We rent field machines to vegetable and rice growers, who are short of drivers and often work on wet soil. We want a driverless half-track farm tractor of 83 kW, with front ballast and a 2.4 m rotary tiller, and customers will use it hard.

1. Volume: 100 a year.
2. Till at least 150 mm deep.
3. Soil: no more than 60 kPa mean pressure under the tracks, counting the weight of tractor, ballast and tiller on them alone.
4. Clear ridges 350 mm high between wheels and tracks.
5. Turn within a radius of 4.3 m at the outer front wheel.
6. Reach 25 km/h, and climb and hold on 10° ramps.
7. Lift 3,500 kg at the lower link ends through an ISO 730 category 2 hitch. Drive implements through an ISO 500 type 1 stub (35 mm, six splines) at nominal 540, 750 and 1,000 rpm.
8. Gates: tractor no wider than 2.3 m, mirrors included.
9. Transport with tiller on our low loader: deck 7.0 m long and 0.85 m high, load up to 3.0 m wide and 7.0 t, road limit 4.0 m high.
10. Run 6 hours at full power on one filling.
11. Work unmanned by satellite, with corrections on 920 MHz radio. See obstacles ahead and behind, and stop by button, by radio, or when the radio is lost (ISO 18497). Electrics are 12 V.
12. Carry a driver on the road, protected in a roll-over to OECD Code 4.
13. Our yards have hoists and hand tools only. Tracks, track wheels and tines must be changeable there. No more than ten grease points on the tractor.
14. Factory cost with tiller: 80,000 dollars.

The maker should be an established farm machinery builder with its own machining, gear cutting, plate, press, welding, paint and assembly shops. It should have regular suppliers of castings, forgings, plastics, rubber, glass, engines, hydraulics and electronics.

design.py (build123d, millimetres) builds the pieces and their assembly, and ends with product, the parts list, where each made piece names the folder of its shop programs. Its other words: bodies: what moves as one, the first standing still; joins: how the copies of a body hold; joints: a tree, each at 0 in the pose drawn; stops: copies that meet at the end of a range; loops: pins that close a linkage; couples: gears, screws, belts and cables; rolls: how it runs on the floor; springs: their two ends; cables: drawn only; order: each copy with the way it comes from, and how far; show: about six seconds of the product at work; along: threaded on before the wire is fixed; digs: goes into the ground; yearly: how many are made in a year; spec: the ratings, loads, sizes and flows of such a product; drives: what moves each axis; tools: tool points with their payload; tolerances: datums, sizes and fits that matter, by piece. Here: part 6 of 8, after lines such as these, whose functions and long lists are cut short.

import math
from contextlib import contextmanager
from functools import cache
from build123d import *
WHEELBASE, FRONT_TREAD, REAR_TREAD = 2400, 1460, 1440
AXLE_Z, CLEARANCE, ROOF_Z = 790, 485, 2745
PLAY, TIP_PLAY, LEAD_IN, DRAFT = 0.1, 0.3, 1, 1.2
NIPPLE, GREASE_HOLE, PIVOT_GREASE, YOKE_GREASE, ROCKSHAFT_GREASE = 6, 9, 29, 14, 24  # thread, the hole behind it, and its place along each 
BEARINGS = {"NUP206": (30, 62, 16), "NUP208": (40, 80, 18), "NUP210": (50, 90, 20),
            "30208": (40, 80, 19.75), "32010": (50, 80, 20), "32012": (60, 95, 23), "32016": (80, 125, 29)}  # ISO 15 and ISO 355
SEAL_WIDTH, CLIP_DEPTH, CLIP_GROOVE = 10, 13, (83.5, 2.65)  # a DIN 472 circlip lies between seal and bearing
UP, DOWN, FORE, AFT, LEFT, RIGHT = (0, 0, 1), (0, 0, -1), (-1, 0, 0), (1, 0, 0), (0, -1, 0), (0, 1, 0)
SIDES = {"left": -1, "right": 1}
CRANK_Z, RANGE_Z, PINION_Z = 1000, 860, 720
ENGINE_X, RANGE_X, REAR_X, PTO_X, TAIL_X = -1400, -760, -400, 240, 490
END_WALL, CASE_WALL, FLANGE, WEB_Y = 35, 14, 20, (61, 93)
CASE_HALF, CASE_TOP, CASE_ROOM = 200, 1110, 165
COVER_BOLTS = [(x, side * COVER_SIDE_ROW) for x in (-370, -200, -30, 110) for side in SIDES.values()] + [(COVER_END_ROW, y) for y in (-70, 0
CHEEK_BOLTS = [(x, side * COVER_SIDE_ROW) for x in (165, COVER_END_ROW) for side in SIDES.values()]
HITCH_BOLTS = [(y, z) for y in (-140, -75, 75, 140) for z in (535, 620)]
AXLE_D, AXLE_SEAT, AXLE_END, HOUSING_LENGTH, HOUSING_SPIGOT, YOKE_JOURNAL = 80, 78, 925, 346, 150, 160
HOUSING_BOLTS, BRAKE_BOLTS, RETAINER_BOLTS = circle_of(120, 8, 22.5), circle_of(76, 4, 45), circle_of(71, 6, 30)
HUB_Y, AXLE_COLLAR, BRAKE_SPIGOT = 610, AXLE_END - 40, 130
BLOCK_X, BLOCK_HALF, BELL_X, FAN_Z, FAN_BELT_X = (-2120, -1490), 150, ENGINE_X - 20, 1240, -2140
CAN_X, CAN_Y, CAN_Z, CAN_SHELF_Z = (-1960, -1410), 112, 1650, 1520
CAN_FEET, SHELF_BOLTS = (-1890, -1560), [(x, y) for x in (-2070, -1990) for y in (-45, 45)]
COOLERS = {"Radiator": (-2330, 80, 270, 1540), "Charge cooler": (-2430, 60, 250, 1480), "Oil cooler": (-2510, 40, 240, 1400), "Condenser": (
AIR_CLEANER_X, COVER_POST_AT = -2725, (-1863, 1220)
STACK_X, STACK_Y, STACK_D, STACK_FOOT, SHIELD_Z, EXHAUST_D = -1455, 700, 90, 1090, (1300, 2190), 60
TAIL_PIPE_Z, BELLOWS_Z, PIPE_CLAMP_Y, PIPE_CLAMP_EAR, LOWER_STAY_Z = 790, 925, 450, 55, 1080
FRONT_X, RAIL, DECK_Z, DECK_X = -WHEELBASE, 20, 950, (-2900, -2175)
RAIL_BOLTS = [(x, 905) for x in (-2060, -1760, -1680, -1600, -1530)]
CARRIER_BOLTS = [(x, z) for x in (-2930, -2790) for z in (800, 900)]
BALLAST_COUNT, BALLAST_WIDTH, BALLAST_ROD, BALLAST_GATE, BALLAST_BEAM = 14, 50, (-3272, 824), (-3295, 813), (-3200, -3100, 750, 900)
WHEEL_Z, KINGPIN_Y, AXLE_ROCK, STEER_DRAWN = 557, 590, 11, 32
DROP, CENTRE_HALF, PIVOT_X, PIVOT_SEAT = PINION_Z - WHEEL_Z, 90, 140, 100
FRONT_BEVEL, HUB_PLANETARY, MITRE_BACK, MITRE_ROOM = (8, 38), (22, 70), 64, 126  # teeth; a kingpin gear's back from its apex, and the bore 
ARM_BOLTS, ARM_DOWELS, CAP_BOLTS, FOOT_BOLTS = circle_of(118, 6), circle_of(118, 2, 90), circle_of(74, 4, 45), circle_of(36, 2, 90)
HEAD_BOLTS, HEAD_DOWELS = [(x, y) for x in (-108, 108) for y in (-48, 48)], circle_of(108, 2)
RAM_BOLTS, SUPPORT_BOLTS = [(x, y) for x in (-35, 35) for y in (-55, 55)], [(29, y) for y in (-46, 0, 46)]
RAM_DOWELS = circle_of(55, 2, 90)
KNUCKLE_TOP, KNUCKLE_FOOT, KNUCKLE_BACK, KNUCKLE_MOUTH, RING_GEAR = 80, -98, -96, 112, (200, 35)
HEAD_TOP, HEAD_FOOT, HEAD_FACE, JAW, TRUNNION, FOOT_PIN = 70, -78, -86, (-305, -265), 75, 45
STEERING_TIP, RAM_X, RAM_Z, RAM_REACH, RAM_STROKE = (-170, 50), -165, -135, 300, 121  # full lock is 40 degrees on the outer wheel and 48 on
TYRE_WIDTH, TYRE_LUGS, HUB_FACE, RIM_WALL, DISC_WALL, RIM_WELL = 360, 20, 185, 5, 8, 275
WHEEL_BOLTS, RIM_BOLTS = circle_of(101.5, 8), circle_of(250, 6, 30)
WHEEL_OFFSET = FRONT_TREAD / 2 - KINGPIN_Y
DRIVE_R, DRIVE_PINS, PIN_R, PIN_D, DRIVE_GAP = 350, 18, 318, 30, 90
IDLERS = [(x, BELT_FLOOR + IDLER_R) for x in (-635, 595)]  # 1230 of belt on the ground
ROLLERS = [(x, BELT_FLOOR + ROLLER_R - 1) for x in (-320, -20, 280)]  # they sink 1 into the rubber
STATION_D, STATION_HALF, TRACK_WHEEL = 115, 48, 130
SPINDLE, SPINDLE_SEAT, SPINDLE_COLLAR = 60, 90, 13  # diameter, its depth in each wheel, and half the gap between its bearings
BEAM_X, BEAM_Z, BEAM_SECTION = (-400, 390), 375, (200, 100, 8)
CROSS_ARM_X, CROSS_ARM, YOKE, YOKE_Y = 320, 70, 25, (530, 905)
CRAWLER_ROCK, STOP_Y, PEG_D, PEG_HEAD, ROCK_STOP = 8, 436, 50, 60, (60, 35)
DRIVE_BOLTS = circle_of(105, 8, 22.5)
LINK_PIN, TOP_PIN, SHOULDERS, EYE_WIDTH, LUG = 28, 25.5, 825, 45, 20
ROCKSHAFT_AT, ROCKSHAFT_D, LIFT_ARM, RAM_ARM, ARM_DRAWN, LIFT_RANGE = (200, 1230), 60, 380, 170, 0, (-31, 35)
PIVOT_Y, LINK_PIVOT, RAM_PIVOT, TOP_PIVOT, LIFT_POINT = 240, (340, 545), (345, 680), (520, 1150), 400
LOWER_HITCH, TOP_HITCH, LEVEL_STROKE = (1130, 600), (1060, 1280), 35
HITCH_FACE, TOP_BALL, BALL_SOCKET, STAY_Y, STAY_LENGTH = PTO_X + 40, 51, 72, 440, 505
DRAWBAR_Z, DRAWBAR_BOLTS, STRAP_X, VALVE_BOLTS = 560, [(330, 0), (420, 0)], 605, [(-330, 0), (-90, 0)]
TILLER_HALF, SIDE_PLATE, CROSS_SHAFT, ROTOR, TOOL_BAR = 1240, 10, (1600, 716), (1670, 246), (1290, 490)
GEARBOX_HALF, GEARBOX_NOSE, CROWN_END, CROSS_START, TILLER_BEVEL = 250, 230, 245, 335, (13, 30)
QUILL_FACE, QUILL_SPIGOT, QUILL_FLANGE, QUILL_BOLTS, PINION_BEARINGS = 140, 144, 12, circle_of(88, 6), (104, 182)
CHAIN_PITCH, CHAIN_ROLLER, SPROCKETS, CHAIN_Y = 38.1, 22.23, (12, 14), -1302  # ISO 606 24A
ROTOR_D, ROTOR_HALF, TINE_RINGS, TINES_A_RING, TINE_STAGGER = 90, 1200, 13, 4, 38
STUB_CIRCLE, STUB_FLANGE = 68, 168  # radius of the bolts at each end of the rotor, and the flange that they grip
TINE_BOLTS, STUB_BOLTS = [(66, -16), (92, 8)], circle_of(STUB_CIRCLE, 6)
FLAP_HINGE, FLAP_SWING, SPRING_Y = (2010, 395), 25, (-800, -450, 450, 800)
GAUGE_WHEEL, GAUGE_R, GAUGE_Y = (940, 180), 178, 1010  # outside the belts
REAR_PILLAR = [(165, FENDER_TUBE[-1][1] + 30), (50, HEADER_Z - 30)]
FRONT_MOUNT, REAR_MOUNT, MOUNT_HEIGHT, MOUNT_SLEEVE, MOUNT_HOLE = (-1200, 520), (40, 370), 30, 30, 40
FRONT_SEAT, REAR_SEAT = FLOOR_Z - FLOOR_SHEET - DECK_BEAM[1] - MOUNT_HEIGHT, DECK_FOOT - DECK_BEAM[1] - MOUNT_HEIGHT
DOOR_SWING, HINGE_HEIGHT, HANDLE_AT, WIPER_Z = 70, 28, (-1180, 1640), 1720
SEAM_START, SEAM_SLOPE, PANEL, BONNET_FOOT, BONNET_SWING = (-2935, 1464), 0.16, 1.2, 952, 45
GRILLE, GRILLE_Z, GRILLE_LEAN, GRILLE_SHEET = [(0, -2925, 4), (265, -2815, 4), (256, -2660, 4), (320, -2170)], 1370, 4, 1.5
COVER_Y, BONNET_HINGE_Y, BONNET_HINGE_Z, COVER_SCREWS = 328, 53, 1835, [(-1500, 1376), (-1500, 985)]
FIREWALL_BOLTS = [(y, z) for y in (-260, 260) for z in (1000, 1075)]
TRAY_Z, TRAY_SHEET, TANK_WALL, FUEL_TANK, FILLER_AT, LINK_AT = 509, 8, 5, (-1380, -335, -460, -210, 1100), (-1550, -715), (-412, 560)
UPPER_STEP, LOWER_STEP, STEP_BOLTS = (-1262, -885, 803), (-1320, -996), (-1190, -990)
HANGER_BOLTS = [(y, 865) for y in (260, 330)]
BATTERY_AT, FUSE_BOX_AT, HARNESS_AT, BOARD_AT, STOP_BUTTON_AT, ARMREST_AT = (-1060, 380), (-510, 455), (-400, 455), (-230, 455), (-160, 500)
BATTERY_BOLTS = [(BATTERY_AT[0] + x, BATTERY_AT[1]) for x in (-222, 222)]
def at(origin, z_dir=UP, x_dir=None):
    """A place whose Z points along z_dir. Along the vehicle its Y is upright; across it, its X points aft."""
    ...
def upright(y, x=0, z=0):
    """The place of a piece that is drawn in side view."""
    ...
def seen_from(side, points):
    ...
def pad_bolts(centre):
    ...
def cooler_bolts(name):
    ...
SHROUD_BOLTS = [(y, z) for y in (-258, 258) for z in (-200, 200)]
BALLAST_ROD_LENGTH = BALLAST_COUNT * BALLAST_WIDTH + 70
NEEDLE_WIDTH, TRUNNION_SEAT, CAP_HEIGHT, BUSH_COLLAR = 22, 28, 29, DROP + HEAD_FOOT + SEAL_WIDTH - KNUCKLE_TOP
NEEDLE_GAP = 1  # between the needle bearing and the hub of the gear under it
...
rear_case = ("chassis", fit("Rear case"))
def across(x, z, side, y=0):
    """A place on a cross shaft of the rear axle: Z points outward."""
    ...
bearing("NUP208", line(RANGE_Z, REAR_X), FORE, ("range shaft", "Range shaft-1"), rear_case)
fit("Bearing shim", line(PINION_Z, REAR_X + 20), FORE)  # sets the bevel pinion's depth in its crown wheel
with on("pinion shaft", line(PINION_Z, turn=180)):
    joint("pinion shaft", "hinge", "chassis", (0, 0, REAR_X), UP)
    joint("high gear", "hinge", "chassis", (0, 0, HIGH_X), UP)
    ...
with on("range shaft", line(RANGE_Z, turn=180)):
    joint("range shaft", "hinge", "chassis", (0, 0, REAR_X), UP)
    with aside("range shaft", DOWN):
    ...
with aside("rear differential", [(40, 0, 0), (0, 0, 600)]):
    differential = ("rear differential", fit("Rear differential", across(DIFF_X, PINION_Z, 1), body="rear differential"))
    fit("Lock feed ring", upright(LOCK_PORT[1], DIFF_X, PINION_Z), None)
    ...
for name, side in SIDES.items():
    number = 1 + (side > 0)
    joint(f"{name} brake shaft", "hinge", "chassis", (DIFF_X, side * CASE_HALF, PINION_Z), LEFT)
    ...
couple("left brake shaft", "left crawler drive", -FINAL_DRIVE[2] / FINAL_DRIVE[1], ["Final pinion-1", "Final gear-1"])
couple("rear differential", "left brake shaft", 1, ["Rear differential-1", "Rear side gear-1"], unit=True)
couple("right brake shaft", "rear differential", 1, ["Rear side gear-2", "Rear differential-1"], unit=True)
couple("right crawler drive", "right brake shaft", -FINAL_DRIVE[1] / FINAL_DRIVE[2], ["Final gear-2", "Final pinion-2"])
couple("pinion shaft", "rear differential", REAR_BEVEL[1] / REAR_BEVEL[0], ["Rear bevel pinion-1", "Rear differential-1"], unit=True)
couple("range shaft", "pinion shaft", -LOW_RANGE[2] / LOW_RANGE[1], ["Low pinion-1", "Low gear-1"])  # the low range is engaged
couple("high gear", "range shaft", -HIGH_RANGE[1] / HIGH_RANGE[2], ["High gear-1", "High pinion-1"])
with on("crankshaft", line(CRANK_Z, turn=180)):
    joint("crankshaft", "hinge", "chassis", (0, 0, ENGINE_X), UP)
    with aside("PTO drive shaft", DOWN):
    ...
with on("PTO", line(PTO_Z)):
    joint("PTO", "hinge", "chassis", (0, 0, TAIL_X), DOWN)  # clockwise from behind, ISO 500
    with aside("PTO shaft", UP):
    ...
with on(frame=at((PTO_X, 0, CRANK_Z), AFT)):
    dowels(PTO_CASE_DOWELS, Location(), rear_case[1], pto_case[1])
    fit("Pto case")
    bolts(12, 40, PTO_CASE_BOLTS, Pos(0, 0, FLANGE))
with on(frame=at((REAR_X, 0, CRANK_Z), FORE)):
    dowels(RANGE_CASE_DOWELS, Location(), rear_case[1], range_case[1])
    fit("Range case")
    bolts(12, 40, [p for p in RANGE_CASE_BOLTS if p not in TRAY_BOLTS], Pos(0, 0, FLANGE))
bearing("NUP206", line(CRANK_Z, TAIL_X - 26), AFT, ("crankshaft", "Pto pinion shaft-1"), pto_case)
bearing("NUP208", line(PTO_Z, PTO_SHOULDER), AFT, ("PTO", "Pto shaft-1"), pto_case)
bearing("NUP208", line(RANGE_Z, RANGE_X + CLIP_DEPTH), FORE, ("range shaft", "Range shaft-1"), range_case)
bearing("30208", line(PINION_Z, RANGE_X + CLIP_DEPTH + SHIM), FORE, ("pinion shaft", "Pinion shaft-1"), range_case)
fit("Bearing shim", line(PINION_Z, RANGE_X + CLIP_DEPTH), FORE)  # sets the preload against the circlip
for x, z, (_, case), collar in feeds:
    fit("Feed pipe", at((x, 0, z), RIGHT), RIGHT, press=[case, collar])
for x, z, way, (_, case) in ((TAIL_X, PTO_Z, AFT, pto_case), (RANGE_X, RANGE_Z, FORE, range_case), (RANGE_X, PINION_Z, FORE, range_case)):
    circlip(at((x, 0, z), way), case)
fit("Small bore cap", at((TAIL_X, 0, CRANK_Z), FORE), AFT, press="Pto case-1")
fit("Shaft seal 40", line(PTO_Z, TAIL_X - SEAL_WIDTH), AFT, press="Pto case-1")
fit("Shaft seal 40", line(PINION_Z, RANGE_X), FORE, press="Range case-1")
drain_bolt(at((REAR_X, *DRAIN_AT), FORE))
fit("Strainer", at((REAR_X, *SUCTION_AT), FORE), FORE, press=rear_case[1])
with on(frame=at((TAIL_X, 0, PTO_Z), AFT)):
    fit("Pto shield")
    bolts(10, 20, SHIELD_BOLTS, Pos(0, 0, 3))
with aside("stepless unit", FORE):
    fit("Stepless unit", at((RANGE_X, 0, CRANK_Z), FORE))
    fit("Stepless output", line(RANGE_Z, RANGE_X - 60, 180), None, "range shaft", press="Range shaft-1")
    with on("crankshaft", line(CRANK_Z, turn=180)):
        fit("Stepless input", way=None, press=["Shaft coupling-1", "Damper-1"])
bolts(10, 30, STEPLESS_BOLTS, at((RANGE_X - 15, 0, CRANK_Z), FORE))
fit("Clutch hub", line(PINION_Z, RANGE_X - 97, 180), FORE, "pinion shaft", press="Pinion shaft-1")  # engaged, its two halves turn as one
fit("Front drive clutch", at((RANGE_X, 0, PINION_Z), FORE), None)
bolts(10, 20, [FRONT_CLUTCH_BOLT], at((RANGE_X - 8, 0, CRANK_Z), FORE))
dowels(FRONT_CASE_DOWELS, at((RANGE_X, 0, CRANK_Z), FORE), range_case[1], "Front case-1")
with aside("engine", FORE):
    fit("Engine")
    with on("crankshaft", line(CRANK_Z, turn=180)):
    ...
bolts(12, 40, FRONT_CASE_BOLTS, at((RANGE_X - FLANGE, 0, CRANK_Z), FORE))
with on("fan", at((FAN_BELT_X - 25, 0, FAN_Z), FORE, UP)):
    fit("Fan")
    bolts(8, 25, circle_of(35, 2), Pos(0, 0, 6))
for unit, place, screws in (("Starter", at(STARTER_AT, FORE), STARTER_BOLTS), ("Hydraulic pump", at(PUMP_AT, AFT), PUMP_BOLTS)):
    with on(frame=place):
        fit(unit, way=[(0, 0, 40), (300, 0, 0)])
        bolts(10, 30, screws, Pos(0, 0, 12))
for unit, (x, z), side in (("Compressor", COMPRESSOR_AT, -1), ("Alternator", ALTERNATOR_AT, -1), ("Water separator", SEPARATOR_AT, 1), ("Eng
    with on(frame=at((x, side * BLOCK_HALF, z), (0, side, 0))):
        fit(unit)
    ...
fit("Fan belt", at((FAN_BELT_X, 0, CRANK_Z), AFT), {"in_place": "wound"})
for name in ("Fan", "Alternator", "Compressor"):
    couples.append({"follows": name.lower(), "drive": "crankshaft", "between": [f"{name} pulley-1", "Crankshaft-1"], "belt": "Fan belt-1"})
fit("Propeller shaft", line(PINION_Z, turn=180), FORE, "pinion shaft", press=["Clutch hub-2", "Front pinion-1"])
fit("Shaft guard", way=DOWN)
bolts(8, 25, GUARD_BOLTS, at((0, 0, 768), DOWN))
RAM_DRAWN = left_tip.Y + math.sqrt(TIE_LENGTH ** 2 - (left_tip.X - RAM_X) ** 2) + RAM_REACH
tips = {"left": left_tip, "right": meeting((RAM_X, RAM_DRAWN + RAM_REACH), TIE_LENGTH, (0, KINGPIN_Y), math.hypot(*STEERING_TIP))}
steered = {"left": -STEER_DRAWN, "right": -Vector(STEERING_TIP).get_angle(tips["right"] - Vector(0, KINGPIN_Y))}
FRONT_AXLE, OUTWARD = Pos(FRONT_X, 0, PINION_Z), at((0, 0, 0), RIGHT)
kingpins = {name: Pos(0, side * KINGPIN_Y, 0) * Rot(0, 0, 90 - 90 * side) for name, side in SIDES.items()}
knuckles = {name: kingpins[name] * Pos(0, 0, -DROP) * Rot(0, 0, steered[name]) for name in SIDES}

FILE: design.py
with aside("front end", FORE):
    deck = fit("Frame deck", Pos(0, 0, DECK_Z - RAIL / 2))
    rails = [fit("Frame rail", upright(side * (BLOCK_HALF + RAIL / 2)), (0, side, 0), weld=deck) for side in SIDES.values()]
    fit("Frame nose", at((-2960, 0, 0), AFT), FORE, weld=rails)
    with on("front axle", FRONT_AXLE), aside("front axle", DOWN):
        joint("front axle", "hinge", "chassis", (0, 0, 0), AFT, range=[-AXLE_ROCK, AXLE_ROCK], holds_by="load")
        joint("front differential", "hinge", "front axle", (0, 0, 0), LEFT)
        couple("front differential", "pinion shaft", FRONT_BEVEL[0] / FRONT_BEVEL[1], ["Front differential-1", "Front pinion-1"], unit=True)
        centre = fit("Axle centre")
        fit("Filler plug", Pos(0, 0, PIVOT_X))
        fit("Front differential", OUTWARD, RIGHT, "front differential")
        fit("Pivot tube", at((32 - PIVOT_X, 0, 0), FORE), FORE, press=centre)
        with on(frame=line(0, turn=180)), aside("front pinion", UP):
            tube = ("front axle", fit("Pivot tube", Pos(0, 0, PIVOT_X - 32), press=centre))
            bearing("NUP206", Pos(0, 0, PIVOT_X - 32), DOWN, ("pinion shaft", "Front pinion-1"), tube)
            bearing("NUP206", Pos(0, 0, PIVOT_X + 49), UP, ("pinion shaft", "Front pinion-1"), tube)
            with on("pinion shaft"):
                shaft("Front pinion", DOWN)
            fit("Shaft seal 30", Pos(0, 0, PIVOT_X + 65), press=tube[1])
        for name, side in SIDES.items():
            half_shaft, kingpin, steering, sun, wheel = (f"{name} {what}" for what in ("half shaft", "kingpin shaft", "steering", "sun shaft", "wheel"))
            with on(frame=kingpins[name]):
                with on(frame=OUTWARD):
                    root, head_face = Pos(0, 0, CENTRE_HALF - KINGPIN_Y), Pos(0, 0, HEAD_FACE)
                    dowels(ARM_DOWELS, root, centre, f"Axle arm-{1 + (side > 0)}")
                    with aside(f"{name} axle arm", UP):
                        arm = ("front axle", fit("Axle arm", OUTWARD.inverse()))
                        bearing("32012", root, DOWN, ("front differential", "Front differential-1"), arm)
                        bearing("30208", Pos(0, 0, HEAD_FACE - 20), UP, (half_shaft, f"Half shaft-{1 + (side > 0)}"), arm)
                        dowels(HEAD_DOWELS, head_face, arm[1], f"Axle head-{1 + (side > 0)}")
                    for end in (-1, 1):
                        bolts(12, 40, [p for p in ARM_BOLTS if end * p[0] > 0], root * Pos(0, 0, 20), [(end * 500, 0, 0)])
                    fit("Half shaft", Pos(0, 0, -KINGPIN_Y), body=half_shaft)
                joint(half_shaft, "hinge", "front axle", (0, HEAD_FACE - 10, 0), (0, -side, 0))
                joint(kingpin, "hinge", "front axle", (0, 0, HEAD_TOP), UP)
                joint(steering, "hinge", "front axle", (0, 0, HEAD_FOOT), UP)
                turned_in, spindle = Pos(0, 0, -DROP) * Rot(0, 0, steered[name]), (kingpin, f"Kingpin shaft-{1 + (side > 0)}")
                with aside(f"{name} axle end", RIGHT):
                    with on(steering, turned_in):
                        knuckle = (steering, fit("Knuckle"))
                        dowels(ARM_DOWELS, OUTWARD * Pos(0, 0, KNUCKLE_MOUTH), knuckle[1], f"Hub carrier-{1 + (side > 0)}")
                        fit("Kingpin bush", Pos(0, 0, KNUCKLE_TOP), press=knuckle[1])
                        fit("Lower kingpin bush", Pos(0, 0, KNUCKLE_FOOT + 2), DOWN, press=knuckle[1])
                        bearing("30208", at((0, -MITRE_BACK - 2, 0), LEFT), RIGHT, (sun, f"Hub crown wheel-{1 + (side > 0)}"), knuckle)
                        fit("Hub crown wheel", OUTWARD, RIGHT, sun)  # the anvil backs the bearing through the bore that the cap then shuts
                        fit("Small bore cap", at((0, KNUCKLE_BACK, 0), RIGHT), LEFT, press=knuckle[1])
                        fit("Kingpin gear", way=RIGHT, body=kingpin, press=spindle[1])
                        fit("Ring gear", OUTWARD, RIGHT, press=knuckle[1])
                    with aside(f"{name} axle head", UP):
                        head = fit("Axle head")
                        sleeve = fit("Kingpin sleeve", Pos(0, 0, HEAD_FOOT + SEAL_WIDTH), DOWN, press=head)
                        fit("Needle bearing", Pos(0, 0, MITRE_BACK + 2 + NEEDLE_GAP - DROP), DOWN, press=sleeve)
                        fit("Kingpin seal", Pos(0, 0, HEAD_FOOT), DOWN, press=head)
                    fit("Kingpin shaft", turned_in, body=kingpin)
                    with aside(f"{name} kingpin cap", UP):
                        cap = ("front axle", fit("Kingpin cap", Pos(0, 0, HEAD_TOP)))
                        bearing("30208", Pos(0, 0, MITRE_BACK + 2), DOWN, spindle, cap)
                        fit("Small bore cap", at((0, 0, HEAD_TOP + CAP_HEIGHT), DOWN), press=cap[1])
                    bolts(10, 30, CAP_BOLTS, Pos(0, 0, HEAD_TOP + 10))
                bolts(16, 45, HEAD_BOLTS, at((0, HEAD_FACE + 24, 0), RIGHT), [(0, -400, 0)], spare=2)
                fit("Lower kingpin", Pos(0, 0, JAW[0]), DOWN)
                bolts(10, 30, FOOT_BOLTS, at((0, 0, JAW[0] - 10), DOWN))
                fit("Grease nipple", at((0, 0, JAW[0] - 10), DOWN), DOWN)
            with on(steering, knuckles[name]):
                joint(sun, "hinge", steering, (0, -MITRE_BACK - 10, 0), (0, -side, 0))
                joint(wheel, "hinge", steering, (0, WHEEL_OFFSET, 0), (0, -side, 0))
                with on(frame=OUTWARD):
                    with aside(f"{name} hub", UP):
                        carrier = (steering, fit("Hub carrier", Pos(0, 0, KNUCKLE_MOUTH)))
                        with on(wheel):
                            bearing("32012", Pos(0, 0, HUB_BEARINGS[0]), DOWN, (wheel, f"Wheel shaft-{1 + (side > 0)}"), carrier)
                            shaft("Wheel shaft", DOWN)
                            bearing("32012", Pos(0, 0, HUB_BEARINGS[1]), UP, (wheel, shafts[-1]), carrier)
                            fit("Planet carrier", way=DOWN, press=shafts[-1])
                            fit("Hub collar", Pos(0, 0, HUB_START - HUB_COLLAR), press=shafts[-1])
                        fit("Hub seal", Pos(0, 0, HUB_START - 2 - SEAL_WIDTH), press=carrier[1])
                        drain_bolt(Pos(*HUB_DRAIN, KNUCKLE_MOUTH + 20))
                    bolts(12, 40, ARM_BOLTS, Pos(0, 0, KNUCKLE_MOUTH + 20))
                    with on(wheel):  # the nut sets the play of the bearings
                        fit("Wheel hub", press=shafts[-1])
                        fit("Hub washer", Pos(0, 0, HUB_END))
                        nuts(20, [(0, 0)], Pos(0, 0, HUB_END + 6))
            couple(half_shaft, "front differential", 1, [last("Half shaft"), "Front differential-1"], unit=True)
            couple(kingpin, half_shaft, -side, [last("Kingpin shaft"), last("Half shaft")], unit=True)
            couple(sun, kingpin, side, [last("Hub crown wheel"), last("Kingpin gear")], unit=True)
            couple(wheel, sun, HUB_PLANETARY[0] / sum(HUB_PLANETARY), [last("Planet carrier"), last("Hub crown wheel")], unit=True)
            stops.append({"joint": "front axle", "at": side * AXLE_ROCK, "between": [arm[1], rails[side > 0]]})
        for way in (FORE, AFT):
            with on("chassis", at(Vector(way) * (PIVOT_X + PLAY), way)), aside(f"axle support {1 + (way == AFT)}", UP):
                support = fit("Axle support")
                fit("Pivot bush", way=DOWN, press=support)
                nipple(Location(), 72, PIVOT_GREASE)
        dowels(RAM_DOWELS, at((0, 0, -PIVOT_X), DOWN), centre)
        fit("Steering cylinder", way=DOWN)
        fit("Steering rod", Pos(RAM_X, RAM_DRAWN, RAM_Z), None, "steering")
        bolts(16, 45, RAM_BOLTS, at((0, 0, -PIVOT_X - 20), DOWN))
        joint("steering", "slide", "front axle", (RAM_X, 0, RAM_Z), RIGHT, range=[-RAM_STROKE - RAM_DRAWN, RAM_STROKE - RAM_DRAWN])
        for name, side in SIDES.items():
            inner, tip = Vector(RAM_X, RAM_DRAWN + side * RAM_REACH), tips[name]
            fit("Tie rod", at(inner, UP, tip - inner), [(0, 0, 5), (-600, 0, 0)], f"{name} tie rod")
            # The studs sit in tapers under castle nuts
            fit("Tie rod stud", at((inner.X, inner.Y, TIE_LOW), DOWN), [(0, 0, 60)], "steering", press="Steering rod-1")
            fit("Tie rod stud", at((tip.X, tip.Y, TIE_HIGH), DOWN), [(0, 0, 60)], f"{name} steering", press=f"Knuckle-{1 + (side > 0)}")
            joint(f"{name} tie rod", "hinge", "steering", (inner.X, inner.Y, TIE_LOW), UP)
            loop(f"{name} tie rod", f"{name} steering", (tip.X, tip.Y, TIE_HIGH), UP)
    bolts(20, 50, [(FRONT_X + end * (PIVOT_X + PLAY + x), y) for x, y in SUPPORT_BOLTS for end in (-1, 1)], Pos(0, 0, DECK_Z))
for side in SIDES.values():
    side_bolts(16, 45, RAIL_BOLTS, side * (BLOCK_HALF + RAIL), side)

with aside("radiator", [(-70, 0, 0), (0, 0, 1000)]):
    fit("Radiator")
    with on(frame=at((sum(COOLERS["Radiator"][:2]), 0, FAN_Z), AFT)):
        fit("Fan shroud")
        bolts(8, 25, SHROUD_BOLTS, Pos(0, 0, 2))
for name in COOLERS:
    if name != "Radiator":
        fit(name)
    bolts(10, 30, cooler_bolts(name), Pos(0, 0, DECK_Z + 10))
with on(frame=Pos(AIR_CLEANER_X, 0, DECK_Z) * Rot(0, 0, 90)):
    fit("Air cleaner")
    bolts(10, 30, pad_bolts((0, 0)), Pos(0, 0, 10))
with aside("exhaust", UP):
    cans = [fit(can, at((0, side * CAN_Y, CAN_Z), AFT)) for can, side in (("Soot filter", -1), ("Reduction catalyst", 1))]
    fit("Mixing pipe", Pos(0, 0, CAN_Z), FORE, weld=cans)
    fit("Tail pipe", at((STACK_X, 0, 0), AFT), RIGHT, weld=cans[1])
    fit("Pipe clamp", upright(PIPE_CLAMP_Y, STACK_X, TAIL_PIPE_Z), [(0, 0, 60), (-400, 0, 0)], weld="Tail pipe-1")
    fit("Exhaust shelf", Pos(0, 0, CAN_SHELF_Z), DOWN)
    bolts(10, 20, [(x, side * CAN_Y) for x in CAN_FEET for side in SIDES.values()], at((0, 0, CAN_SHELF_Z), DOWN))
bolts(10, 20, SHELF_BOLTS, Pos(0, 0, CAN_SHELF_Z + 6))
bolts(10, 20, [(0, 0)], at((BELL_X - 6, PIPE_CLAMP_Y, TAIL_PIPE_Z + PIPE_CLAMP_EAR), FORE))

for name, side in SIDES.items():
    with on(f"{name} wheel", FRONT_AXLE * knuckles[name] * OUTWARD):
        with aside(f"{name} wheel", UP):
            rim = fit("Rim", at((0, 0, WHEEL_OFFSET + RIM[-1][1] / 2), DOWN))
            for k in range(len(RIM_BOLTS)):
                fit("Rim lug", Pos(0, 0, HUB_FACE - 5) * Rot(0, 0, 30 + 60 * k), None if k else UP, weld=rim)
            fit("Tyre", at((0, 0, WHEEL_OFFSET), (0, 0, side)), {"in_place": "wound"}, press=rim)  # levered on and held by its air
            fit("Wheel disc", Pos(0, 0, HUB_FACE))
            bolts(16, 30, RIM_BOLTS, Pos(0, 0, HUB_FACE + 15 + DISC_WALL))
        bolts(16, 30, WHEEL_BOLTS, Pos(0, 0, HUB_FACE + DISC_WALL))

with aside("ballast carrier", FORE):
    beam = fit("Ballast beam", upright(0, sum(BALLAST_BEAM[:2]) / 2, sum(BALLAST_BEAM[2:]) / 2))
    fit("Ballast rib", upright(0), FORE, weld=beam)
    for side in SIDES.values():
        fit("Ballast arm", upright(side * (BLOCK_HALF + 1.5 * RAIL)), AFT, weld=beam)
for side in SIDES.values():
    side_bolts(20, 50, CARRIER_BOLTS, side * (BLOCK_HALF + 2 * RAIL), side)
    for k in range(BALLAST_COUNT // 2):
        fit("Ballast plate", upright(side * (5 + (k + 0.5) * BALLAST_WIDTH)), (0, side, 0))
fit("Ballast rod", upright(-BALLAST_ROD_LENGTH / 2, *BALLAST_ROD), LEFT)
for side in SIDES.values():
    nuts(20, seen_from(side, [BALLAST_ROD]), at((0, side * (5 + BALLAST_COUNT * BALLAST_WIDTH / 2), 0), (0, side, 0)))


# ---------------------------------------------------------------- 3. hitch


def link(y, start, end):
    """The place of a link in side view, from its first pin toward its second."""
    way = Vector(end) - Vector(start)
    return at((Vector(start).X, y, Vector(start).Y), LEFT, (way.X, 0, way.Y))


def spot_at(y, spot):
    return Vector(spot).X, y, Vector(spot).Y


def ball_end(place, shank, carrier, body=None):
    """A socket welded to a shank; its ball goes with the body that carries the pin."""
    with on(body, place):
        fit("Ball end", weld=shank)
        fit("Link ball", way=None, body=carrier)


def pin(body, y, spot, piece="Link pin", beside=()):
    """A shoulder pin through a fork, with its nut toward the middle."""
    with on(body, at(spot_at(y, spot), LEFT if y > 0 else RIGHT)):
        if spot is RAM_PIVOT:  # beside the PTO case the nut is held in place, and the pin is run into it
            fit("Nut M20", Pos(0, 0, FORK / 2), [(400, 0, 0)])
        fit(piece, way=[(0, 0, -125 if piece == "Top pin" else -106.5), *beside])
        if spot is not RAM_PIVOT:
            nuts(20, [(0, 0)], Pos(0, 0, (TOP_FORK if piece == "Top pin" else FORK) / 2))


with aside("lift housing", UP):
    cover = fit("Top cover", Pos(0, 0, CASE_TOP))
    for side in SIDES.values():
        fit("Top link bracket", upright(side * TOP_LUG_Y), weld=cover)
        cheek = fit("Lift cheek", upright(side * 150), weld=cover)
        fit("Rockshaft boss", at(spot_at(side * (PIVOT_Y - FORK / 2 - 0.2), ROCKSHAFT_AT), (0, -side, 0)), (0, side, 0), weld=cheek)
    for k, side in enumerate(SIDES.values()):
        seat = at(spot_at(side * (PIVOT_Y - FORK / 2 - 0.2), ROCKSHAFT_AT), (0, -side, 0))
        fit("Rockshaft bush", seat, (0, side, 0), press=f"Rockshaft boss-{k + 1}")
        nipple(seat, 50, ROCKSHAFT_GREASE)
bolts(12, 40, COVER_BOLTS, Pos(0, 0, COVER_Z))
for side in SIDES.values():
    bolts(12, 40, [p for p in CHEEK_BOLTS if side * p[1] > 0], Pos(0, 0, COVER_Z), [(0, side * 35, 0), (600, 0, 0)], spare=1)
joins.append(["Lock feed ring-1", cover, "press"])
fit("Valve block", Pos(0, 0, COVER_Z))
bolts(10, 30, VALVE_BOLTS, Pos(0, 0, COVER_Z + 10))
fit("Filler plug", Pos(*OIL_FILLER, COVER_Z))
with on(frame=upright(-160, SENSOR_BOLTS[0][0], SENSOR_BOLTS[0][1] + 15)):
    fit("Angle sensor", way=[(0, 0, 5), (-150, 0, 0), (0, 400, 0)])
    bolts(6, 12, [(0, -15), (0, 15)], Pos(0, 0, 4))
with on("hitch lift", link(0, ROCKSHAFT_AT, ARM_TIP)):
    joint("hitch lift", "hinge", "chassis", (0, 0, PIVOT_Y - FORK), UP, range=list(LIFT_RANGE))
    shaft("Rockshaft")
    for name, side in SIDES.items():
        with aside(f"{name} lift arm", (0, 0, -side)):
            hub = fit("Lift arm hub", Pos(0, 0, -side * (PIVOT_Y + LINK_Y) / 2), press=shafts[-1])
            for arm, y in (("Ram arm", PIVOT_Y), ("Lift arm", LINK_Y)):
                for way in (-1, 1):
                    fit(arm, Pos(0, 0, -side * (y + way * LUG_Y)), (0, 0, -side), weld=hub)
with aside("hitch bracket", AFT):
    bracket = fit("Hitch plate", at((PTO_X, 0, 0), AFT))
    fit("Drawbar strap", at((STRAP_X, 0, DRAWBAR_Z), AFT), DOWN, weld=fit("Drawbar bracket", Pos(0, 0, DRAWBAR_Z), AFT, weld=bracket))
    for side in SIDES.values():
        fit("Drawbar rib", upright(side * 32), AFT, weld=[bracket, "Drawbar bracket-1"])
        for way in (-1, 1):
            for y in (PIVOT_Y, STAY_Y):
                fit("Hitch lug", upright(side * y + way * LUG_Y), AFT, weld=bracket)
for row, beside in ((HITCH_BOLTS[::2], (0, -300, 0)), (HITCH_BOLTS[1::2], (0, 0, 600))):
    bolts(20, 70, row, at((HITCH_FACE, 0, 0), AFT), [beside])
fit("Drawbar", line(DRAWBAR_Z - 25), AFT)
bolts(20, 70, DRAWBAR_BOLTS, at((0, 0, DRAWBAR_Z - 50), DOWN))

for name, side in SIDES.items():
    y, lower, ram, piston = side * PIVOT_Y, f"{name} lower link", f"{name} lift cylinder", f"{name} lift piston"
    with on(ram, link(y, RAM_PIVOT, RAM_TIP)):
        fit("Lift cylinder", way=LEFT)
        fit("Lift piston", way=None, body=piston)
        joint(ram, "hinge", "chassis", (0, 0, 0), UP)
        joint(piston, "slide", ram, (300, 0, 0), AFT)
        loop(piston, "hitch lift", (RAM_LENGTH, 0, 0), UP)
    pin("chassis", y, RAM_PIVOT, beside=[(900, 0, 0)])
    pin("hitch lift", y, RAM_TIP, beside=[(0, 0, -105), (400, 0, 0)])
    # Both links run on balls. The left stabiliser is pinned, so that it and its link swing as one triangle; the right one floats in its slot for levelling.
    flat, stay = link(y, LINK_PIVOT, LOWER_HITCH) * Rot(90 + 90 * side, 0, 0), link(side * STAY_Y, LINK_PIVOT, LOWER_HITCH)
    with on(lower, flat), aside(lower, AFT):
        bar = fit("Lower link")
        for way in (-1, 1):
            fit("Stabiliser lug", upright(way * LUG_Y), weld=bar)
        for x, z, carrier in ((0, 0, "chassis"), (LIFT_POINT, LINK_Y - PIVOT_Y, "levelling" if side > 0 else "left lift rod"), (LINK_LENGTH, HITCH_Y - PIVOT_Y, "tiller")):
            ball_end(Pos(x, 0, z), bar, carrier)
    joint(lower, "ball" if side > 0 else "hinge", "chassis", spot_at(y, LINK_PIVOT), LEFT)
    pin("chassis", y, LINK_PIVOT, beside=[(0, -side * 400, 0)])
    y, hanger, foot = side * LINK_Y, f"{name} lift rod", "levelling" if side > 0 else f"{name} lift rod"
    with on(hanger, link(y, ARM_TIP, ROD_FOOT)):
        joint(hanger, "ball" if side > 0 else "hinge", "hitch lift", (0, 0, 0), UP)
        with aside(hanger, [(-50, 0, 0), (-60, 70, 0), (-60, 200, 0)]):
            shank = fit("Level cylinder" if side > 0 else "Lift rod")
            if side > 0:
                fit("Level piston", way=None, body=foot)
                ball_end(Location(), shank, "hitch lift")
        if side > 0:
            joint(foot, "slide", hanger, (300, 0, 0), AFT, range=[-LEVEL_STROKE, LEVEL_STROKE])
        loop(foot, lower, (ROD_LENGTH, 0, 0), None if side > 0 else UP)
    pin("hitch lift", y, ARM_TIP)
    pin(foot, y, ROD_FOOT)
    tube, slider = ("right stabiliser", "right stabiliser rod") if side > 0 else (lower, lower)
    with on(frame=stay):
        far_eye = at((STAY_LENGTH, 0, 0), LEFT)
        with aside(f"{name} stabiliser", [(80, 0, 0), (0, 0, -side * 500)]):
            shanks = fit("Stabiliser", body=tube), fit("Stabiliser rod", far_eye, None, slider)
            ball_end(Location(), shanks[0], "chassis", tube)
            ball_end(far_eye, shanks[1], lower, slider)
        with on(lower, far_eye):
            fit("Link pin", way=[(0, 0, -115)])
            nuts(20, [(0, 0)], Pos(0, 0, FORK / 2))
        if side > 0:
            joint(tube, "ball", "chassis", (0, 0, 0), UP)
            joint(slider, "slide", tube, (250, 0, 0), AFT)
            loop(slider, lower, (STAY_LENGTH, 0, 0))
    pin("chassis", side * STAY_Y, LINK_PIVOT)
with on("top link", link(0, TOP_PIVOT, TOP_HITCH)):
    fit("Top link", way=AFT)
    fit("Top link ball", way=None, body="chassis")
    fit("Top link ball", Pos(TOP_LENGTH, 0), None, "tiller")
    joint("top link", "ball", "chassis", (0, 0, 0), UP)
    loop("top link", "tiller", (TOP_LENGTH, 0, 0))
pin("chassis", 0, TOP_PIVOT, "Top pin")


# ---------------------------------------------------------------- 4. crawlers


def track_wheel_on(wheel):
    fit(wheel, Pos(0, 0, sum(WHEEL_SEAT) / 2), [(0, 0, 200)])
    bolts(20, 70, [(0, 0)], Pos(0, 0, WHEEL_SEAT[1]))


for name, side in SIDES.items():
    frame, drive, out, middle = f"{name} crawler rock", f"{name} crawler drive", (0, side, 0), side * REAR_TREAD / 2
    axle, after_belt = (drive, f"Rear axle shaft-{1 + (side > 0)}"), []
    joint(frame, "hinge", "chassis", (0, side * YOKE_Y[0], AXLE_Z), LEFT, range=[-CRAWLER_ROCK, CRAWLER_ROCK], holds_by="load")
    pegs = [fit("Rock peg", at((0, side * STOP_Y, AXLE_Z), way), [Vector(way) * 100, (0, side * 600, 0)], press=f"Rear axle housing-{1 + (side > 0)}") for way in (UP, DOWN)]
    with on(frame), aside(f"{name} inner yoke", out):
        inner_yoke = fit("Inner yoke", upright(side * (YOKE_Y[0] - YOKE / 2)))
        seat = at((0, side * (CASE_HALF + HOUSING_LENGTH - 66 + PLAY), AXLE_Z), out)
        boss = fit("Inner yoke boss", seat, out, weld=inner_yoke)
        with on(frame=at((0, side * (YOKE_Y[0] - YOKE), AXLE_Z), (0, -side, 0), (side, 0, 0))):
            for peg, turn in zip(pegs, (0, 180)):
                for way in (-1, 1):
                    stop = fit("Rock stop", Rot(0, 0, turn - way * CRAWLER_ROCK) * Pos(way * (PEG_HEAD + ROCK_STOP[0]) / 2, 128), weld=inner_yoke)
                    stops.append({"joint": frame, "at": side * way * CRAWLER_ROCK, "between": [stop, peg]})
        fit("Yoke bush", seat, (0, -side, 0), press=boss)
        nipple(seat, 100, YOKE_GREASE)
    with on(frame=at((0, side * (CASE_HALF + HOUSING_LENGTH), AXLE_Z), out, UP)):
        with aside(f"{name} retainer", UP):
            fit("Cassette seal", Pos(0, 0, -12), DOWN, press=fit("Axle retainer"))
        bolts(8, 25, RETAINER_BOLTS, Pos(0, 0, 14))
    with on(drive, across(0, AXLE_Z, side)):
        fit("Drive hub", Pos(0, 0, HUB_Y), press=axle[1])
        with on(frame=Pos(0, 0, REAR_TREAD / 2)):
            with aside(f"{name} drive wheel", UP):
                rings = [fit("Drive disc", Pos(0, 0, -DRIVE_GAP / 2 - 10)), f"Drive ring-{1 + (side > 0)}"]
                for k, spot in enumerate(DRIVE_PIN_SPOTS):
                    fit("Drive pin", Pos(*spot), None if k else UP, weld=rings)
                fit("Drive ring", Pos(0, 0, DRIVE_GAP / 2 + 10))
            bolts(20, 50, DRIVE_BOLTS, Pos(0, 0, -DRIVE_GAP / 2))
        fit("Hub spacer")
        fit("Axle collar", Pos(0, 0, AXLE_COLLAR), press=axle[1])
    with on(frame):
        with aside(f"{name} track frame", [(0, 0, -150), (0, side * 900, 0)]):
            beam = fit("Track beam", at((0, middle, BEAM_Z), AFT))
            keel = fit("Track keel", upright(middle), DOWN, weld=beam)
            for end in (-1, 1):
                fit("Cross arm", upright(side * sum(YOKE_Y) / 2, end * CROSS_ARM_X, BEAM_TOP + CROSS_ARM / 2) * Rot(0, 0, 135 + 45 * end), weld=beam)
            stations = [(spot, fit("Station boss", upright(middle, *spot), out, weld=keel)) for spot in (*ROLLERS, IDLERS[1])]
            fit("Belt tensioner", at((-CROSS_ARM_X - CROSS_ARM / 2, side * sum(YOKE_Y) / 2, BEAM_TOP + CROSS_ARM / 2), FORE), FORE)
            with aside(f"{name} idler slider", FORE):
                slider = fit("Idler slider", upright(middle))
                for x in (-365, -195):
                    for way in (FORE, AFT):
                        fit("Slider guide", at((x, middle, 0), way), weld=slider)
                stations.append((IDLERS[0], fit("Station boss", upright(middle, *IDLERS[0]), out, weld=slider)))
            # The tensioner pumps the idler out; then two screws bear on the slider.
            weld_nuts([(x, middle) for x in SLIDER_BOLTS], Pos(0, 0, BEAM_TOP), beam, 16)
            bolts(16, 30, [(x, middle) for x in SLIDER_BOLTS], Pos(0, 0, SLIDER_TOP + 30))
            for k, (spot, boss) in enumerate(stations):
                wheel = "Roller" if spot in ROLLERS else "Idler"
                body = f"{name} {wheel.lower()} {k % len(ROLLERS) + 1}"
                with on(body, upright(middle, *spot)):
                    joint(body, "hinge", frame, (0, 0, 0), UP)
                    shaft("Station shaft")
                    for way in (UP, DOWN):
                        with on(frame=at((0, 0, 0), way)):
                            bearing("32012", Pos(0, 0, SPINDLE_COLLAR), UP, (body, shafts[-1]), (frame, boss))  # packed with grease
                            fit("Hub collar", Pos(0, 0, WHEEL_SEAT[0] - HUB_COLLAR), press=shafts[-1])
                            fit("Hub seal", Pos(0, 0, STATION_HALF - SEAL_WIDTH), body=frame, press=boss)
                            if spot == IDLERS[0] or way[2] != side:
                                after_belt.append((body, frames[-1], wheel))
                            else:
                                track_wheel_on(wheel)
        with aside(f"{name} outer yoke", out):
            outer_yoke = fit("Outer yoke", upright(side * (YOKE_Y[1] + YOKE / 2)))
            with on(frame=at((0, side * (AXLE_END - 30), AXLE_Z), out)):
                boss = fit("Outer yoke boss", weld=outer_yoke)
                bearing("32010", Pos(0, 0, SEAL_WIDTH), DOWN, axle, (frame, boss))
                fit("Shaft seal 60", way=DOWN, press=boss)
        with on(drive):
            end_bolt(across(0, AXLE_Z, side, AXLE_END))  # through bearing, collar and spacer it holds the drive hub on its shoulder
        fit("Small bore cap", at((0, side * (AXLE_END + 20), AXLE_Z), (0, -side, 0)), out, press=boss)
        side_bolts(16, 45, YOKE_BOLTS, side * (YOKE_Y[1] + YOKE), side)
        side_bolts(16, 45, YOKE_BOLTS, side * (YOKE_Y[0] - YOKE), -side)
        fit("Crawler belt", upright(middle), {"in_place": "wound"})  # it runs round its wheels
    # Without its front idlers the belt has 210 of slack, and lifts over the drive wheel; the outer wheels go on behind its lugs.
    for body, place, wheel in after_belt:
        with on(body, place):
            track_wheel_on(wheel)
            if heading(UP)[1] == side:
                couples.append({"follows": body, "drive": drive, "between": [last(wheel), rings[1]], "belt": last("Crawler belt")})


# ---------------------------------------------------------------- 5. tiller

GEARBOX = Pos(spot_at(0, CROSS_SHAFT))
springs = []
front_end, rear_end = (Vector(spot_at(0, end)) for end in CARDAN_ENDS)
run = (rear_end - front_end).normalized()
fit("Cardan end", at(front_end, FORE, UP), AFT, "PTO", clamp="Pto shaft-1")
fit("Cardan cross", at(front_end, FORE, UP), None, "front cross")
fit("Cardan tube", at(front_end, run, RIGHT), None, "cardan tube")
fit("Cardan shaft", at(rear_end, -run, RIGHT), None, "cardan shaft")
fit("Cardan cross", at(rear_end, AFT, UP), None, "rear cross")
fit("Cardan end", at(rear_end, AFT, UP), None, "tiller input", clamp="Tiller pinion-1")
with on("tiller"), aside("tiller", AFT):
    bar = fit("Tool bar", upright(0, *TOOL_BAR))
    plates = [fit(f"{name.capitalize()} side plate", upright(side * (TILLER_HALF + SIDE_PLATE / 2)), (0, side, 0), weld=bar) for name, side in SIDES.items()]
    hood = fit("Tiller hood", upright(0), weld=plates)
    with on("rear flap"), aside("rear flap", AFT):
        flap = fit("Rear flap", upright(0))
        fit("Flap tube", upright(0, *FLAP_HINGE), weld=flap)
        for y in SPRING_Y:
            fit("Flap lug", upright(y), weld=flap)
    joint("rear flap", "hinge", "tiller", spot_at(-TILLER_HALF + 30, FLAP_HINGE), LEFT, range=[0, FLAP_SWING])
    bosses = []
    for side_sheet, (name, side) in zip(plates, SIDES.items()):
        out = (0, side, 0)
        gusset = fit("Tube gusset", upright(side * (GEARBOX_HALF + 110), *CROSS_SHAFT), weld=bar)
        tube = fit("Drive tube", at(spot_at(0, CROSS_SHAFT), out), (1, 0, 1), weld=[side_sheet if side > 0 else "Bearing boss-1", gusset])
        fit("Tube flange", at(spot_at(side * GEARBOX_HALF, CROSS_SHAFT), out), weld=tube)
        bosses.append(fit(f"{name.capitalize()} rotor boss", at(spot_at(side * TILLER_HALF, ROTOR), out), out, weld=side_sheet))
        fit("Flap pivot", at(spot_at(side * TILLER_HALF, FLAP_HINGE), out), out, weld=side_sheet)
        for spot, angle in zip(FLAP_STOPS, (0, FLAP_SWING)):
            stops.append({"joint": "rear flap", "at": angle, "between": [flap, *side_bolts(16, 45, [spot], side * (TILLER_HALF + SIDE_PLATE), side)]})
        for way in (-1, 1):
            fit("Lower hitch lug", upright(side * HITCH_Y + way * LUG_Y), weld=bar)
        fit("Stand socket", Pos(TOOL_BAR[0] - 40 - SOCKET[0] / 2, side * SOCKET_Y, TOOL_BAR[1]), FORE, weld=bar)
        fit("Gauge bracket", upright(side * (GAUGE_Y - 25 - LUG / 2)), FORE, weld=bar)
    top_boss = fit("Bearing boss", upright(-TILLER_HALF, *CROSS_SHAFT), LEFT, weld=plates[0])
    for y in SPRING_Y:
        spring = fit("Flap spring", at(spot_at(y, SPRING_FOOT), spot_at(0, SPRING_WAY), RIGHT), [spot_at(0, SPRING_WAY * 80)])
        fit("Spring post", upright(y), [spot_at(0, SPRING_WAY * 70), (0, 0, 500)], weld=hood)
        springs.append({"copy": spring, "from": ["rear flap", spot_at(y, SPRING_FOOT)], "to": ["tiller", spot_at(y, SPRING_FOOT + SPRING_WAY * SPRING_LENGTH)]})
    with aside("tiller gearbox", UP), on(frame=GEARBOX):
        gearbox = ("tiller", fit("Tiller gearbox"))
        for way, code in ((RIGHT, "30208"), (LEFT, "32010")):
            with aside(f"carrier of the {code}", way):
                with on(frame=at((0, 0, 0), way)):
                    carrier = fit("Bearing carrier")
                    bearing(code, Pos(0, 0, CARRIER_Y + 20 - BEARINGS[code][2]), DOWN, ("cross shaft", "Crown shaft-1"), ("tiller", carrier))
                if way == RIGHT:  # the crown wheel lies on the right, so that the rotor cuts downward
                    with on("cross shaft"), aside("crown shaft", LEFT):
                        fit("Tiller crown wheel", at((0, 0, 0), RIGHT), RIGHT, press=fit("Crown shaft", upright(0)))
            fit("Shaft seal 50" if way == LEFT else "Small bore cap", at(Vector(way) * CARRIER_SEAL, -Vector(way)), way, press=carrier)
        with on(frame=at((0, 0, 0), FORE)):
            with aside("tiller pinion", UP):
                quill, pinion = ("tiller", fit("Pinion quill")), ("tiller input", "Tiller pinion-1")
                with aside("tiller pinion with its bearing", DOWN):
                    fit("Tiller pinion", Rot(0, 0, 90), body=pinion[0])
                    bearing("32016", Pos(0, 0, PINION_BEARINGS[0]), UP, pinion, quill)
                bearing("32010", Pos(0, 0, PINION_BEARINGS[1]), UP, pinion, quill)
                fit("Pinion nut", Pos(0, 0, PINION_NUT), body=pinion[0])  # sets the preload
                fit("Shaft seal 40", Pos(0, 0, GEARBOX_NOSE - SEAL_WIDTH), press=quill[1])
            fit("Input shield", Pos(0, 0, QUILL_FACE + QUILL_FLANGE))
            bolts(10, 30, QUILL_BOLTS, Pos(0, 0, QUILL_FACE + QUILL_FLANGE + 3))
        fit("Filler plug", Pos(*GEARBOX_FILLER, 150))
        drain_bolt(at((0, 0, -150), DOWN))
    for side in SIDES.values():
        bolts(12, 50, ARM_BOLTS, at(spot_at(side * (GEARBOX_HALF + 20), CROSS_SHAFT), (0, side, 0)))
    with on("cross shaft", upright(0, *CROSS_SHAFT)):
        joint("cross shaft", "hinge", "tiller", (0, 0, CARRIER_Y + 10), UP)
        with aside("cross shaft", UP, travel=1700):
            fit("Cross coupling", way=DOWN, press=[fit("Cross shaft"), "Crown shaft-1"])
            bearing("NUP210", Pos(0, 0, TILLER_HALF + 4), UP, ("cross shaft", "Cross shaft-1"), ("tiller", top_boss))
        fit("Top sprocket", Pos(0, 0, -CHAIN_Y), press="Cross shaft-1")
        end_bolt(Pos(0, 0, SPROCKET_END))
    with on("tiller rotor", upright(0, *ROTOR)):
        joint("tiller rotor", "hinge", "tiller", (0, 0, TILLER_HALF + 20), UP)
        for boss, stub, way in zip(bosses, ("Left rotor stub", "Right rotor stub"), (UP, DOWN)):
            with on(frame=at((0, 0, 0), way)):
                bearing("32010", Pos(0, 0, TILLER_HALF + SEAL_WIDTH), [(0, 0, -300)], ("tiller rotor", stub + "-1"), ("tiller", boss))
                fit("Shaft seal 60", Pos(0, 0, TILLER_HALF), [(0, 0, -300)], "tiller", press=boss)
                fit(stub, way=[(0, 0, -300)])
        fit("Rotor sprocket", Pos(0, 0, -CHAIN_Y), press="Left rotor stub-1")
        end_bolt(Pos(0, 0, SPROCKET_END))
        fit("Small bore cap", Pos(0, 0, -TILLER_HALF - 50), DOWN, "tiller", press=bosses[1])
        with aside("rotor", LEFT):
            tube = fit("Rotor tube")
            rings = [Pos(0, 0, (k - (TINE_RINGS - 1) / 2) * 186) * Rot(180, 0, TINE_STAGGER * k) for k in range(TINE_RINGS)]
            for place in rings:
                fit("Tine flange", place, [(0, 0, 2500)], weld=tube)
            for way in (UP, DOWN):
                fit("Rotor end", at(Vector(way) * ROTOR_HALF, way), way, weld=tube)
            for blade, side, first in (("Left tine", 1, 0), ("Right tine", -1, 1)):
                seats = [place * Rot(0, 0, 360 * k / TINES_A_RING) * Pos(0, 0, side * 10) for place in rings for k in range(first, TINES_A_RING, 2)]
                for seat in seats:
                    with on(frame=seat):
                        fit(blade, way=[(0, 0, side * 5), (300, 0, 0)])
                        bolts(12, 20, [(x, side * y) for x, y in TINE_BOLTS], at((0, 0, side * 4), (0, 0, side)), [(0, -side * 60, 0), (200, -side * 150, 0)])
        for way in (UP, DOWN):
            for x, y in STUB_BOLTS:
                past = math.copysign(STUB_CIRCLE + 2, x)
                bolts(16, 30, [(x, y)], at(Vector(way) * -ROTOR_HALF, way), [(past - x, 0), (0, -70 * way[2] - y), (-40 - past, 0), (0, -400 * way[2])])
    fit("Chain", upright(CHAIN_Y), {"in_place": "wound"})
    fit("Chain tensioner", upright(-TILLER_HALF - SIDE_PLATE, *TENSIONER_AT), LEFT)
    side_bolts(10, 80, [TENSIONER_AT], -TILLER_HALF - SIDE_PLATE - 62, -1)
    fit("Chain case", upright(-TILLER_HALF - SIDE_PLATE), LEFT)  # packed with grease, on liquid gasket
    side_bolts(8, 12, CASE_BOLTS, -TILLER_HALF - SIDE_PLATE - 2, -1)
    with aside("mast", UP):
        foot = fit("Mast foot", GEARBOX * Pos(0, 0, 150))
        for side in SIDES.values():
            head = fit("Hitch head", upright(side * TOP_LUG_Y), (0, side, 0), weld=fit("Mast", upright(side * TOP_LUG_Y), weld=foot))
            lean = Vector(-45, 0, 600).normalized()
            fit("Hitch leg", at((1195, 0, 560), lean.cross(Vector(0, side, 0)), (0, -side, 0)), (0, side, 0), weld=[head, f"Lower hitch lug-{2 + (side > 0)}"])
    bolts(16, 45, MAST_BOLTS, GEARBOX * Pos(0, 0, 165))
    for name, side in SIDES.items():
        fit("Gauge stem", upright(side * (GAUGE_Y - 12.5)), FORE)
        side_bolts(16, 45, GAUGE_BOLTS, side * GAUGE_Y, side)
        with on(frame=at(spot_at(side * GAUGE_Y, GAUGE_WHEEL), (0, side, 0))):
            fit("Gauge axle")
            fit("Gauge wheel", way=None, body=f"{name} gauge wheel")
            joint(f"{name} gauge wheel", "hinge", "tiller", (0, 0, 80), (0, 0, -side))
for side in SIDES.values():
    pin("tiller", side * HITCH_Y, LOWER_HITCH)
pin("tiller", 0, TOP_HITCH, "Top pin")
joint("tiller", "ball", "left lower link", spot_at(-HITCH_Y, LOWER_HITCH), LEFT)

loop("right lower link", "tiller", spot_at(HITCH_Y, LOWER_HITCH))
# The pinion follows the PTO through the cardan shaft
couple("cross shaft", "PTO", TILLER_BEVEL[0] / TILLER_BEVEL[1], ["Tiller crown wheel-1", "Tiller pinion-1"], unit=True)
couples.append({"follows": "tiller rotor", "drive": "cross shaft", "between": ["Rotor sprocket-1", "Top sprocket-1"], "belt": "Chain-1"})

joint("front cross", "hinge", "PTO", front_end, UP)
joint("cardan tube", "hinge", "front cross", front_end, RIGHT)
joint("cardan shaft", "slide", "cardan tube", front_end + run * 350, run)
joint("rear cross", "hinge", "cardan shaft", rear_end, RIGHT)
joint("tiller input", "hinge", "rear cross", rear_end, UP)
for seat in PINION_BEARINGS:
    loop("tiller input", "tiller", (CROSS_SHAFT[0] - seat - 10, 0, CROSS_SHAFT[1]), AFT)


# ---------------------------------------------------------------- 6. tanks, bonnet and cab

with aside("tank tray", DOWN):
    tray = fit("Tank tray")
    for way in (FORE, AFT):
        fit("Rear hanger", at((REAR_X - FLANGE - 5, 0, 0), way), weld=tray)
        fit("Front hanger", at((ENGINE_X + 5, 0, 0), way), weld=tray)
bolts(12, 50, TRAY_BOLTS, at((REAR_X - FLANGE - 10, 0, CRANK_Z), FORE))
bolts(12, 40, [(side * y, z) for y, z in HANGER_BOLTS for side in SIDES.values()], at((ENGINE_X + 10, 0, 0), AFT))
with aside("firewall", [(145, 0, 0), (0, 0, 1200)]):
    firewall = fit("Firewall")
    for side in SIDES.values():
        weld_nuts(seen_from(-side, COVER_SCREWS), at((0, side * (COVER_Y - 4), 0), (0, -side, 0)), firewall)
    for y in (-BONNET_HINGE_Y, BONNET_HINGE_Y):
        with on(frame=at((ENGINE_X - HINGE_HEIGHT, y, BONNET_HINGE_Z), LEFT, UP)):
            fit("Bonnet hinge", way=RIGHT, weld=firewall)
            fit("Bonnet hinge arm", way=None, body="bonnet")
bolts(10, 20, FIREWALL_BOLTS, at((ENGINE_X + 4, 0, 0), AFT))
# The inserts are moulded in and the necks are spin-welded
for name, way in (("Fuel tank", UP), ("Filler tank", [(-12, 0, 0), (0, -700, 0)]), ("Urea tank", LEFT)):
    with aside(name.lower(), way):
        vessel = fit(name)
        for k, spot in enumerate(INSERTS[name]):
            fit("Tank insert", Pos(*spot, TRAY_Z), None if k else DOWN, press=vessel)
        if name == "Filler tank":
            fit("Fuel cap", FUEL_NECK, Plane(FUEL_NECK).z_dir, press=fit("Filler head", weld=vessel))
        if name == "Urea tank":
            fit("Urea cap", UREA_NECK, Plane(UREA_NECK).z_dir, press=vessel)
    if name == "Fuel tank":
        fit("Tank link", at((FUEL_TANK[0], *LINK_AT), FORE), [(-100, 0, 0), (0, -800, 0)], press=[vessel, "Filler tank-1"])
    bolts(8, 25, [(x, -y) for x, y in INSERTS[name]], at((0, 0, TRAY_Z - TRAY_SHEET), DOWN))
fit("Battery", Pos(*BATTERY_AT, TRAY_Z))
bolts(8, 25, BATTERY_BOLTS, Pos(0, 0, TRAY_Z + 6))
fit("Battery fuse", Pos(BATTERY_AT[0] - 165, BATTERY_AT[1] - 50, TRAY_Z + 214), clamp="Battery-1")
for side in SIDES.values():
    out = (0, side, 0)
    fit("Lower step", Pos(sum(LOWER_STEP) / 2, 0) * Rot(0, 0, 90 - 90 * side))
    fit("Cover post", at(spot_at(side * BLOCK_HALF, COVER_POST_AT), out), out)
    fit("Engine side cover", upright(side * (COVER_Y + 1)), [(0, side * 5, 0), (0, 0, 1000)])
    side_bolts(8, 12, COVER_SCREWS + [COVER_POST_AT], side * (COVER_Y + 2), side)
    for end, (x, y), z in (("Front", FRONT_MOUNT, FRONT_SEAT), ("Rear", REAR_MOUNT, REAR_SEAT)):
        with aside(f"{end.lower()} mount {1 + (side > 0)}", UP):
            fit("Cab mount", Pos(x, side * y, z), press=fit("Mount sleeve", Pos(x, side * y, z)))
bolts(8, 25, LOWER_STEP_BOLTS, Pos(0, 0, TRAY_Z + 4))
nuts(8, [(x, -y) for x, y in LOWER_STEP_BOLTS + BATTERY_BOLTS], at((0, 0, TRAY_Z - TRAY_SHEET), DOWN))

with on("bonnet"), aside("bonnet", UP):
    top = fit("Bonnet top")
    fit("Bonnet former", way=DOWN, weld=[top, "Bonnet hinge arm-1", "Bonnet hinge arm-2"])
    for side in SIDES.values():
        fit("Bonnet rib", upright(side * BONNET_HINGE_Y), DOWN, weld=[top, "Bonnet former-1"])
    grille = fit("Grille", way=[(60, 0, -5), (0, 0, -800)], weld="Bonnet base-1")
    base = fit("Bonnet base", way=DOWN)
    with on(frame=Pos(DECK_X[0] + 5, 0, DECK_Z + LATCH_FOOT)):
        fit("Striker", way=[(200, 0, 0), (0, 0, -300)], weld=base)
        fit("Latch", way=None, body="chassis", weld="Frame deck-1")
    fit("Bonnet crest", glue=top)
    fit("Grille trim", way=FORE, glue=grille)
    for name, side in SIDES.items():
        for lamp, screws in reversed(LAMP_SCREWS.items()):
            if lamp == "headlamp":
                fit(f"{name.capitalize()} bonnet side", way=(0, side, 0), weld=[top, base])
            fit(f"{name.capitalize()} {lamp}", way=(-0.3, side, -0.05))
            bolts(6, 12, seen_from(-side, screws), grille_face(side).location * at((0, 0, -GRILLE_SHEET), DOWN))
joint("bonnet", "hinge", "chassis", (ENGINE_X - HINGE_HEIGHT, BONNET_HINGE_Y, BONNET_HINGE_Z), RIGHT, range=[0, BONNET_SWING], holds_by=["Bonnet hinge-1", "Bonnet hinge arm-1"])
stops += [{"joint": "bonnet", "at": 0, "between": ["Bonnet base-1", "Frame deck-1"]}, {"joint": "bonnet", "at": BONNET_SWING, "between": ["Bonnet hinge arm-1", "Bonnet hinge-1"]}]


def along(y, start, end, distance=0):
    """A place on a centre line in side view: Z runs along it, and X is square to it, toward the rear."""
    way = Vector(spot_at(0, Vector(end[:2]) - Vector(start[:2]))).normalized()
    return at(Vector(spot_at(y, start[:2])) + way * distance, way, Vector(RIGHT).cross(way))


def work_lamp(place, way):
    fit("Work lamp", place, way)
    fit("Lamp lens", place, Plane(place).z_dir, press=last("Work lamp"))


def through_door(rise):
    return [(0, 0, rise), (0, -1500, 0)]


def wiper(place, pane, *way_in):
    # Motor and arm are each drawn tight by a nut
    outward = Plane(place).z_dir
    motor = fit("Wiper motor", place, [outward * -60, *way_in], press=pane)
    fit("Wiper arm", place, [outward * 40], press=motor)


REAR_FACE = along(0, *REAR_PILLAR) * at((30, 0, 0), AFT, UP)
